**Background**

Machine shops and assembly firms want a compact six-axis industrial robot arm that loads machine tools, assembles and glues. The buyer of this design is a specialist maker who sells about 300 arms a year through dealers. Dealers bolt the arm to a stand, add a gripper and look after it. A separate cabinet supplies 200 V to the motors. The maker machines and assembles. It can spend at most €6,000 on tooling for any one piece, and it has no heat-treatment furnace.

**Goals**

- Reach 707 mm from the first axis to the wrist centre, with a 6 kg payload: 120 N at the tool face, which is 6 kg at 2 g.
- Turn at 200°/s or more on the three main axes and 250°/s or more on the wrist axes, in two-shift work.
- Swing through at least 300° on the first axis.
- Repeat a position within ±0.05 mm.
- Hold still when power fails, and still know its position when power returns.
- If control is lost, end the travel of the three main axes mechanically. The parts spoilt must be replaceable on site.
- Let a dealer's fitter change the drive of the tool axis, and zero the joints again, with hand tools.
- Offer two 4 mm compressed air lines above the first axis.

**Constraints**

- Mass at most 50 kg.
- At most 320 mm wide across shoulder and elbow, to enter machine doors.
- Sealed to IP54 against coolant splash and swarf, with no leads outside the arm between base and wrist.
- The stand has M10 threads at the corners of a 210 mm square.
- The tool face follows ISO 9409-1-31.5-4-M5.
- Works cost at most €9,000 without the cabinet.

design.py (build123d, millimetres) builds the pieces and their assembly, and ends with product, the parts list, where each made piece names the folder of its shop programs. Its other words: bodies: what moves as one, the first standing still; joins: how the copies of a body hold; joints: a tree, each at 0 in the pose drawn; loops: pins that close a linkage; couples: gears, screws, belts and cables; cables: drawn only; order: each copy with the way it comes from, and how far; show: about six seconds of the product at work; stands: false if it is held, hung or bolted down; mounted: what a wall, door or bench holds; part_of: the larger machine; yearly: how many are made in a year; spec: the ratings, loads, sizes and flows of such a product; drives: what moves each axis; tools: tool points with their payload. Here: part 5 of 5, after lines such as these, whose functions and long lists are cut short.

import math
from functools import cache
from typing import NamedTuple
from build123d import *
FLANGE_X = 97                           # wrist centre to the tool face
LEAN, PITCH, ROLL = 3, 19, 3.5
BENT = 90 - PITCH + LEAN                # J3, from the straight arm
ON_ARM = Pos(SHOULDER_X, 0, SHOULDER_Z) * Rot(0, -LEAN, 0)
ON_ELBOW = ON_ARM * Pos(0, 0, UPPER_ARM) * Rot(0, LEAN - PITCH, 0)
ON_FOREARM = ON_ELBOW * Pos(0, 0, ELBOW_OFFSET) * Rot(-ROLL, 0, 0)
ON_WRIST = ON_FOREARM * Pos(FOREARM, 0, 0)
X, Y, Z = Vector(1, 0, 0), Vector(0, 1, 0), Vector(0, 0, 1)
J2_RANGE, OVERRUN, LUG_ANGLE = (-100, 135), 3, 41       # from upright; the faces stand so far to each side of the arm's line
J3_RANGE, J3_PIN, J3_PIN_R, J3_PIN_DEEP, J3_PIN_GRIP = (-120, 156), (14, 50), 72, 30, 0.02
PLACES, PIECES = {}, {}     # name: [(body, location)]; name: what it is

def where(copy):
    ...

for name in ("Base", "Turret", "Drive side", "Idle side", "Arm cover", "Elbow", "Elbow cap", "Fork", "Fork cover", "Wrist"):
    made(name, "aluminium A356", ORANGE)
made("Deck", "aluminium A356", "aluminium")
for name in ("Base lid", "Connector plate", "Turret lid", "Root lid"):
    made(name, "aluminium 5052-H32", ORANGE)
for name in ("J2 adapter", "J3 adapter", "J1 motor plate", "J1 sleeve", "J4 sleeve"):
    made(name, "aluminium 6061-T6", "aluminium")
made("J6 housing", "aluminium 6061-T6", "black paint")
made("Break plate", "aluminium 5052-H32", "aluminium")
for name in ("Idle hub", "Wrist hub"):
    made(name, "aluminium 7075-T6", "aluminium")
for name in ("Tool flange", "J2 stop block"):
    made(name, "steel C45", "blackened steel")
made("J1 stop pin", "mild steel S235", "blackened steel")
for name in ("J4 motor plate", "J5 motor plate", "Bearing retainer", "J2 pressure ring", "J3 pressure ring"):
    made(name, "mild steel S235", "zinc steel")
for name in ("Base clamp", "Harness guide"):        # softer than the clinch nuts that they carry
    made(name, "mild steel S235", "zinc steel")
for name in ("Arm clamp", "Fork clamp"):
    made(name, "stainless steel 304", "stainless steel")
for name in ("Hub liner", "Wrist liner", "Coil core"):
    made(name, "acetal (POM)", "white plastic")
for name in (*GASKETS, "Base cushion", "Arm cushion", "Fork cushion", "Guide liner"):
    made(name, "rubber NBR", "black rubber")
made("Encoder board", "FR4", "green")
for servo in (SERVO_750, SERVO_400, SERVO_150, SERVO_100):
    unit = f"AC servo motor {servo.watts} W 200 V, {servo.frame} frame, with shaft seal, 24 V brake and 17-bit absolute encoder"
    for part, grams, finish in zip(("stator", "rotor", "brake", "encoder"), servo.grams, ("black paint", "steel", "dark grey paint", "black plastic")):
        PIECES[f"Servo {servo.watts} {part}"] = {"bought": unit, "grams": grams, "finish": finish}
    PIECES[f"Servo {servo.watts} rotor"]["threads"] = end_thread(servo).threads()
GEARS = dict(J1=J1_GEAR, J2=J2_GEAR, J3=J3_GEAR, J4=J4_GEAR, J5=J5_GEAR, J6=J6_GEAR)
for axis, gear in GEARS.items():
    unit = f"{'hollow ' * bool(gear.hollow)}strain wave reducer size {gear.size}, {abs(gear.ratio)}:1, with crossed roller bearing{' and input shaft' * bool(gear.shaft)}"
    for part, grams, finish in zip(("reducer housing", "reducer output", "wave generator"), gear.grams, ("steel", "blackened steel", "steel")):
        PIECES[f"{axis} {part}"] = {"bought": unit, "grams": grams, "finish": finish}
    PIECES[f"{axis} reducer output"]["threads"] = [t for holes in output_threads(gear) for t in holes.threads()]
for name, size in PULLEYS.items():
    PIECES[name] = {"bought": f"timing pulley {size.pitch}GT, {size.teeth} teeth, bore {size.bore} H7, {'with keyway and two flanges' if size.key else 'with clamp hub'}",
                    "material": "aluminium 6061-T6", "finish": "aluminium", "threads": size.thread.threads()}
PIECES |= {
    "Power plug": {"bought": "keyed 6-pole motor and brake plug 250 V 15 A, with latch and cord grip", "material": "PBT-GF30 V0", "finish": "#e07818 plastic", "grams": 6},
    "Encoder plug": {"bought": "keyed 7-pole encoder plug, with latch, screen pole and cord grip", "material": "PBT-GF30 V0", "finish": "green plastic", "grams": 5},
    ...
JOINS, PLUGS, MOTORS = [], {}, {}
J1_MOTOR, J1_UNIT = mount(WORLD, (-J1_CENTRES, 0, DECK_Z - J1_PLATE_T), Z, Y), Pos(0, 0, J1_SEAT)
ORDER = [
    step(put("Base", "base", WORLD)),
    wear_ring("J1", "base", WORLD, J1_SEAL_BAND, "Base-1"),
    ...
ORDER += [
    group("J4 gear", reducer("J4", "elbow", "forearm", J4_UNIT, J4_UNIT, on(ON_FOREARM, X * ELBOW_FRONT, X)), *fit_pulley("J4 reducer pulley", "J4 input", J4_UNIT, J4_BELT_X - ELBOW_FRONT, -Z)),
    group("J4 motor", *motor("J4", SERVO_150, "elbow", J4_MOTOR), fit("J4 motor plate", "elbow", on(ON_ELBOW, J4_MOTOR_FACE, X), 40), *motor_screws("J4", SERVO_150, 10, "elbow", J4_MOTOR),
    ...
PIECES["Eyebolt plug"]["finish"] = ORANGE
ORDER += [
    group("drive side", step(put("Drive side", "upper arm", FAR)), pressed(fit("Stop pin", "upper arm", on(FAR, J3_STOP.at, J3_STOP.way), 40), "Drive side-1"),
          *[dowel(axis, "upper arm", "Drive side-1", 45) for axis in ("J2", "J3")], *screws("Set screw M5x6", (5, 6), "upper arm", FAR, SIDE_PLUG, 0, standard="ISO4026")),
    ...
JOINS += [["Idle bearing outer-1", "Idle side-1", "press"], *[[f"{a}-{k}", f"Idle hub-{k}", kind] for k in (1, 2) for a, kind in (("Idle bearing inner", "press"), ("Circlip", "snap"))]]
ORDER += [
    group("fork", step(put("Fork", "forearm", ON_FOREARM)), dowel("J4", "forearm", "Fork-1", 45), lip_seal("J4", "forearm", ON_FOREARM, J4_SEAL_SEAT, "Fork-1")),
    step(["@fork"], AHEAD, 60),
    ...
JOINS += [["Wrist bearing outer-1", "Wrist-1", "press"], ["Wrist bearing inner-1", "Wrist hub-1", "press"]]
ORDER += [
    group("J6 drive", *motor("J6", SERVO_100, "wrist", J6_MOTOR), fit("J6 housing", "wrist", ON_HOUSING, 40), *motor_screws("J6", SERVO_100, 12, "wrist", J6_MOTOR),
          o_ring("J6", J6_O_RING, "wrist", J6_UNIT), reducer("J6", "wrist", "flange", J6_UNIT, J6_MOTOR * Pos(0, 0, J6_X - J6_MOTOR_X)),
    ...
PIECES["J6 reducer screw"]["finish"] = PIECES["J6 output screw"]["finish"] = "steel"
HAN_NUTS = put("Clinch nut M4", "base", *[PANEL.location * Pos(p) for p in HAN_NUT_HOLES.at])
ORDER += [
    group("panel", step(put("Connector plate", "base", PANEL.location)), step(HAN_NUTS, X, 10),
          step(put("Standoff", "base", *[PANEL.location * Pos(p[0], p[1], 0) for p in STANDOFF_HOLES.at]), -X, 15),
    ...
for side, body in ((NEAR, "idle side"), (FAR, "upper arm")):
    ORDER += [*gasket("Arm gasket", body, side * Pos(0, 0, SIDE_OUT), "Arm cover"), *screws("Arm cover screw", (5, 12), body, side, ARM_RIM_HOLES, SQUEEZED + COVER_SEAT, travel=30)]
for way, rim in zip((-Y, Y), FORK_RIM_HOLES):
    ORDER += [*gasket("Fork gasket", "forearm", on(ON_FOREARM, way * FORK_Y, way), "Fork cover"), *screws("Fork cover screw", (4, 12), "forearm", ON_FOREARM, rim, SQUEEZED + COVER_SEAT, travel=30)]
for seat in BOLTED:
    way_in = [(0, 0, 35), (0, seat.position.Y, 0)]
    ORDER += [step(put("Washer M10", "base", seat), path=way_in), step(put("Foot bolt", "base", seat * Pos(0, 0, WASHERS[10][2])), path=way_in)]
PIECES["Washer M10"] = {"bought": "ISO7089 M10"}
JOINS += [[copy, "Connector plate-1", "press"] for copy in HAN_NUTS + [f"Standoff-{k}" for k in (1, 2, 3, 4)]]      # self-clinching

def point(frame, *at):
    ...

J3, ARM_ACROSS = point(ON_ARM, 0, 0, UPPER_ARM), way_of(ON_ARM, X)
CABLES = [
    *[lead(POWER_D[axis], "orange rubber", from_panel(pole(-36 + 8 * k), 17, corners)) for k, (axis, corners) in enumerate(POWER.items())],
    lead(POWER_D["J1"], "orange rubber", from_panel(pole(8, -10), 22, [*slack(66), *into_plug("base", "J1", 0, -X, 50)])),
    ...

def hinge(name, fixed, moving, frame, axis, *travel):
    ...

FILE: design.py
# Torques are the lesser of the reducer's rating and what the motor gives through it at 72%.
# The hollow units lose more in their seals, 0.85 N m at J1's input and 0.25 at J4's: with its belt's 40:28 the J1 motor still gives 107 N m, and with 40:32 the J4 motor 22.
# Stops are met 2 to 3 degrees past both ends of J1, J2 and J3; the wrist's limits are the controller's alone.
AXES = {        # link before, link after, place, axis, range from this pose, rated and peak torque, speed
    "J1": ("base", "turret", J1_UNIT, Z, (-170, 170), 76, 216, 262),
    "J2": ("turret", "upper arm", ON_ARM, Y, (J2_RANGE[0] + LEAN, J2_RANGE[1] + LEAN), 137, 333, 240),
    "J3": ("upper arm", "elbow", ON_ELBOW, Y, (J3_RANGE[0] - BENT, J3_RANGE[1] - BENT), 63, 137, 300),
    "J4": ("elbow", "forearm", ON_FOREARM, X, (-190 + ROLL, 190 + ROLL), 18, 43, 300),
    "J5": ("forearm", "wrist", ON_WRIST, Y, (-120, 120), 18, 43, 300),
    "J6": ("wrist", "flange", ON_WRIST, X, (-360, 360), 5.4, 18, 480),
}
BELTED = {"J1": ("J1 motor pulley-1", "J1 reducer pulley-1"), "J4": ("J4 motor pulley-1", "J4 reducer pulley-1"), "J5": ("J5 pulley-2", "J5 pulley-1")}
BODIES = {body: [] for body in ("base", "turret", "upper arm", "elbow", "forearm", "wrist", "flange")}
for name, copies in PLACES.items():
    for k, (body, _) in enumerate(copies):
        BODIES.setdefault(body, []).append(f"{name}-{k + 1}")
JOINTS, COUPLES = [hinge(axis, *row[:4], *row[4]) for axis, row in AXES.items()], []
JOINTS.append(hinge("J2 idle", "turret", "idle side", ON_ARM, Y))      # it has no range of its own: it follows J2 through the loop
for axis, gear in GEARS.items():
    carrier, fast = "elbow" if axis == "J3" else AXES[axis][0], f"{axis} input" if gear.shaft else f"{axis} rotor"
    if gear.shaft:
        JOINTS.append(hinge(fast, carrier, fast, where(f"{axis} wave generator-1"), -Z if axis == "J5" else Z))
    JOINTS.append(hinge(f"{axis} rotor", carrier, f"{axis} rotor", where(MOTORS[axis][1]), Z))
    # The elbow carries the J3 unit and the arm holds its output, so that rotor turns the other way.
    COUPLES.append({"follows": fast, "drive": axis, "ratio": -gear.ratio if axis == "J3" else gear.ratio, "between": [f"{axis} wave generator-1", f"{axis} reducer output-1"], "unit": True})
    if gear.shaft:
        COUPLES.append({"follows": f"{axis} rotor", "drive": fast, "between": BELTED[axis], "belt": f"{axis} belt-1"})

product = {
    "name": "Six-axis industrial robot arm, 707 mm, 6 kg",
    "yearly": 300,
    "pieces": PIECES,
    "bodies": BODIES,
    "joins": JOINS,
    "joints": JOINTS,
    "loops": [{"between": ["idle side", "elbow"], "at": tuple(J3), "axis": tuple(Y)}],      # the arm's near side runs on the two idle hubs
    "couples": COUPLES,
    "drives": [{"joint": axis, "by": MOTORS[axis][:2], "rated": row[5], "peak": row[6], "speed": row[7], "brake": True} for axis, row in AXES.items()],
    "tools": [{"on": "Tool flange-1", "at": tuple(point(ON_WRIST, FLANGE_X, 0, 0)), "payload_kg": 6}],
    "cables": CABLES,
    "order": ORDER,
    "stands": False,
    "mounted": ["Base-1"],
    "part_of": "robot cell, whose stand takes the foot bolts",      # the arm is sold alone, and bolts to any stand
    "show": [
        {"move": {"J1": -85, "J2": 35, "J3": 5, "J4": ROLL, "J5": 69}, "seconds": 1.2},
        {"move": {"J2": 55, "J3": 8, "J5": 46, "J6": 90}, "seconds": 0.6},
        {"move": {"J2": 15, "J3": 10, "J5": 84}, "seconds": 0.7},
        {"move": {"J1": 88, "J2": 5, "J3": 35, "J4": 120, "J5": -60, "J6": -180}, "seconds": 1.6},
        {"move": {"J2": 50, "J3": -31, "J4": 180, "J5": 0, "J6": -270}, "seconds": 0.9},
        {"move": {"J1": 0, "J2": 0, "J3": 0, "J4": 0, "J5": 0, "J6": 0}, "seconds": 1.3},
    ],
    "spec": {
        "grams": 38000,
        "volts": 200, "ip": 54,
        "mates": [["Tool flange-1", "PCD 31.5"], ["Base-1", "holes 210"]],
        "loads": [{"on": "Tool flange-1", "newtons": 120, "way": (0, 0, -1), "at": tuple(point(ON_WRIST, FLANGE_X, 0, 0))}],      # 6 kg at 2 g
    },
}
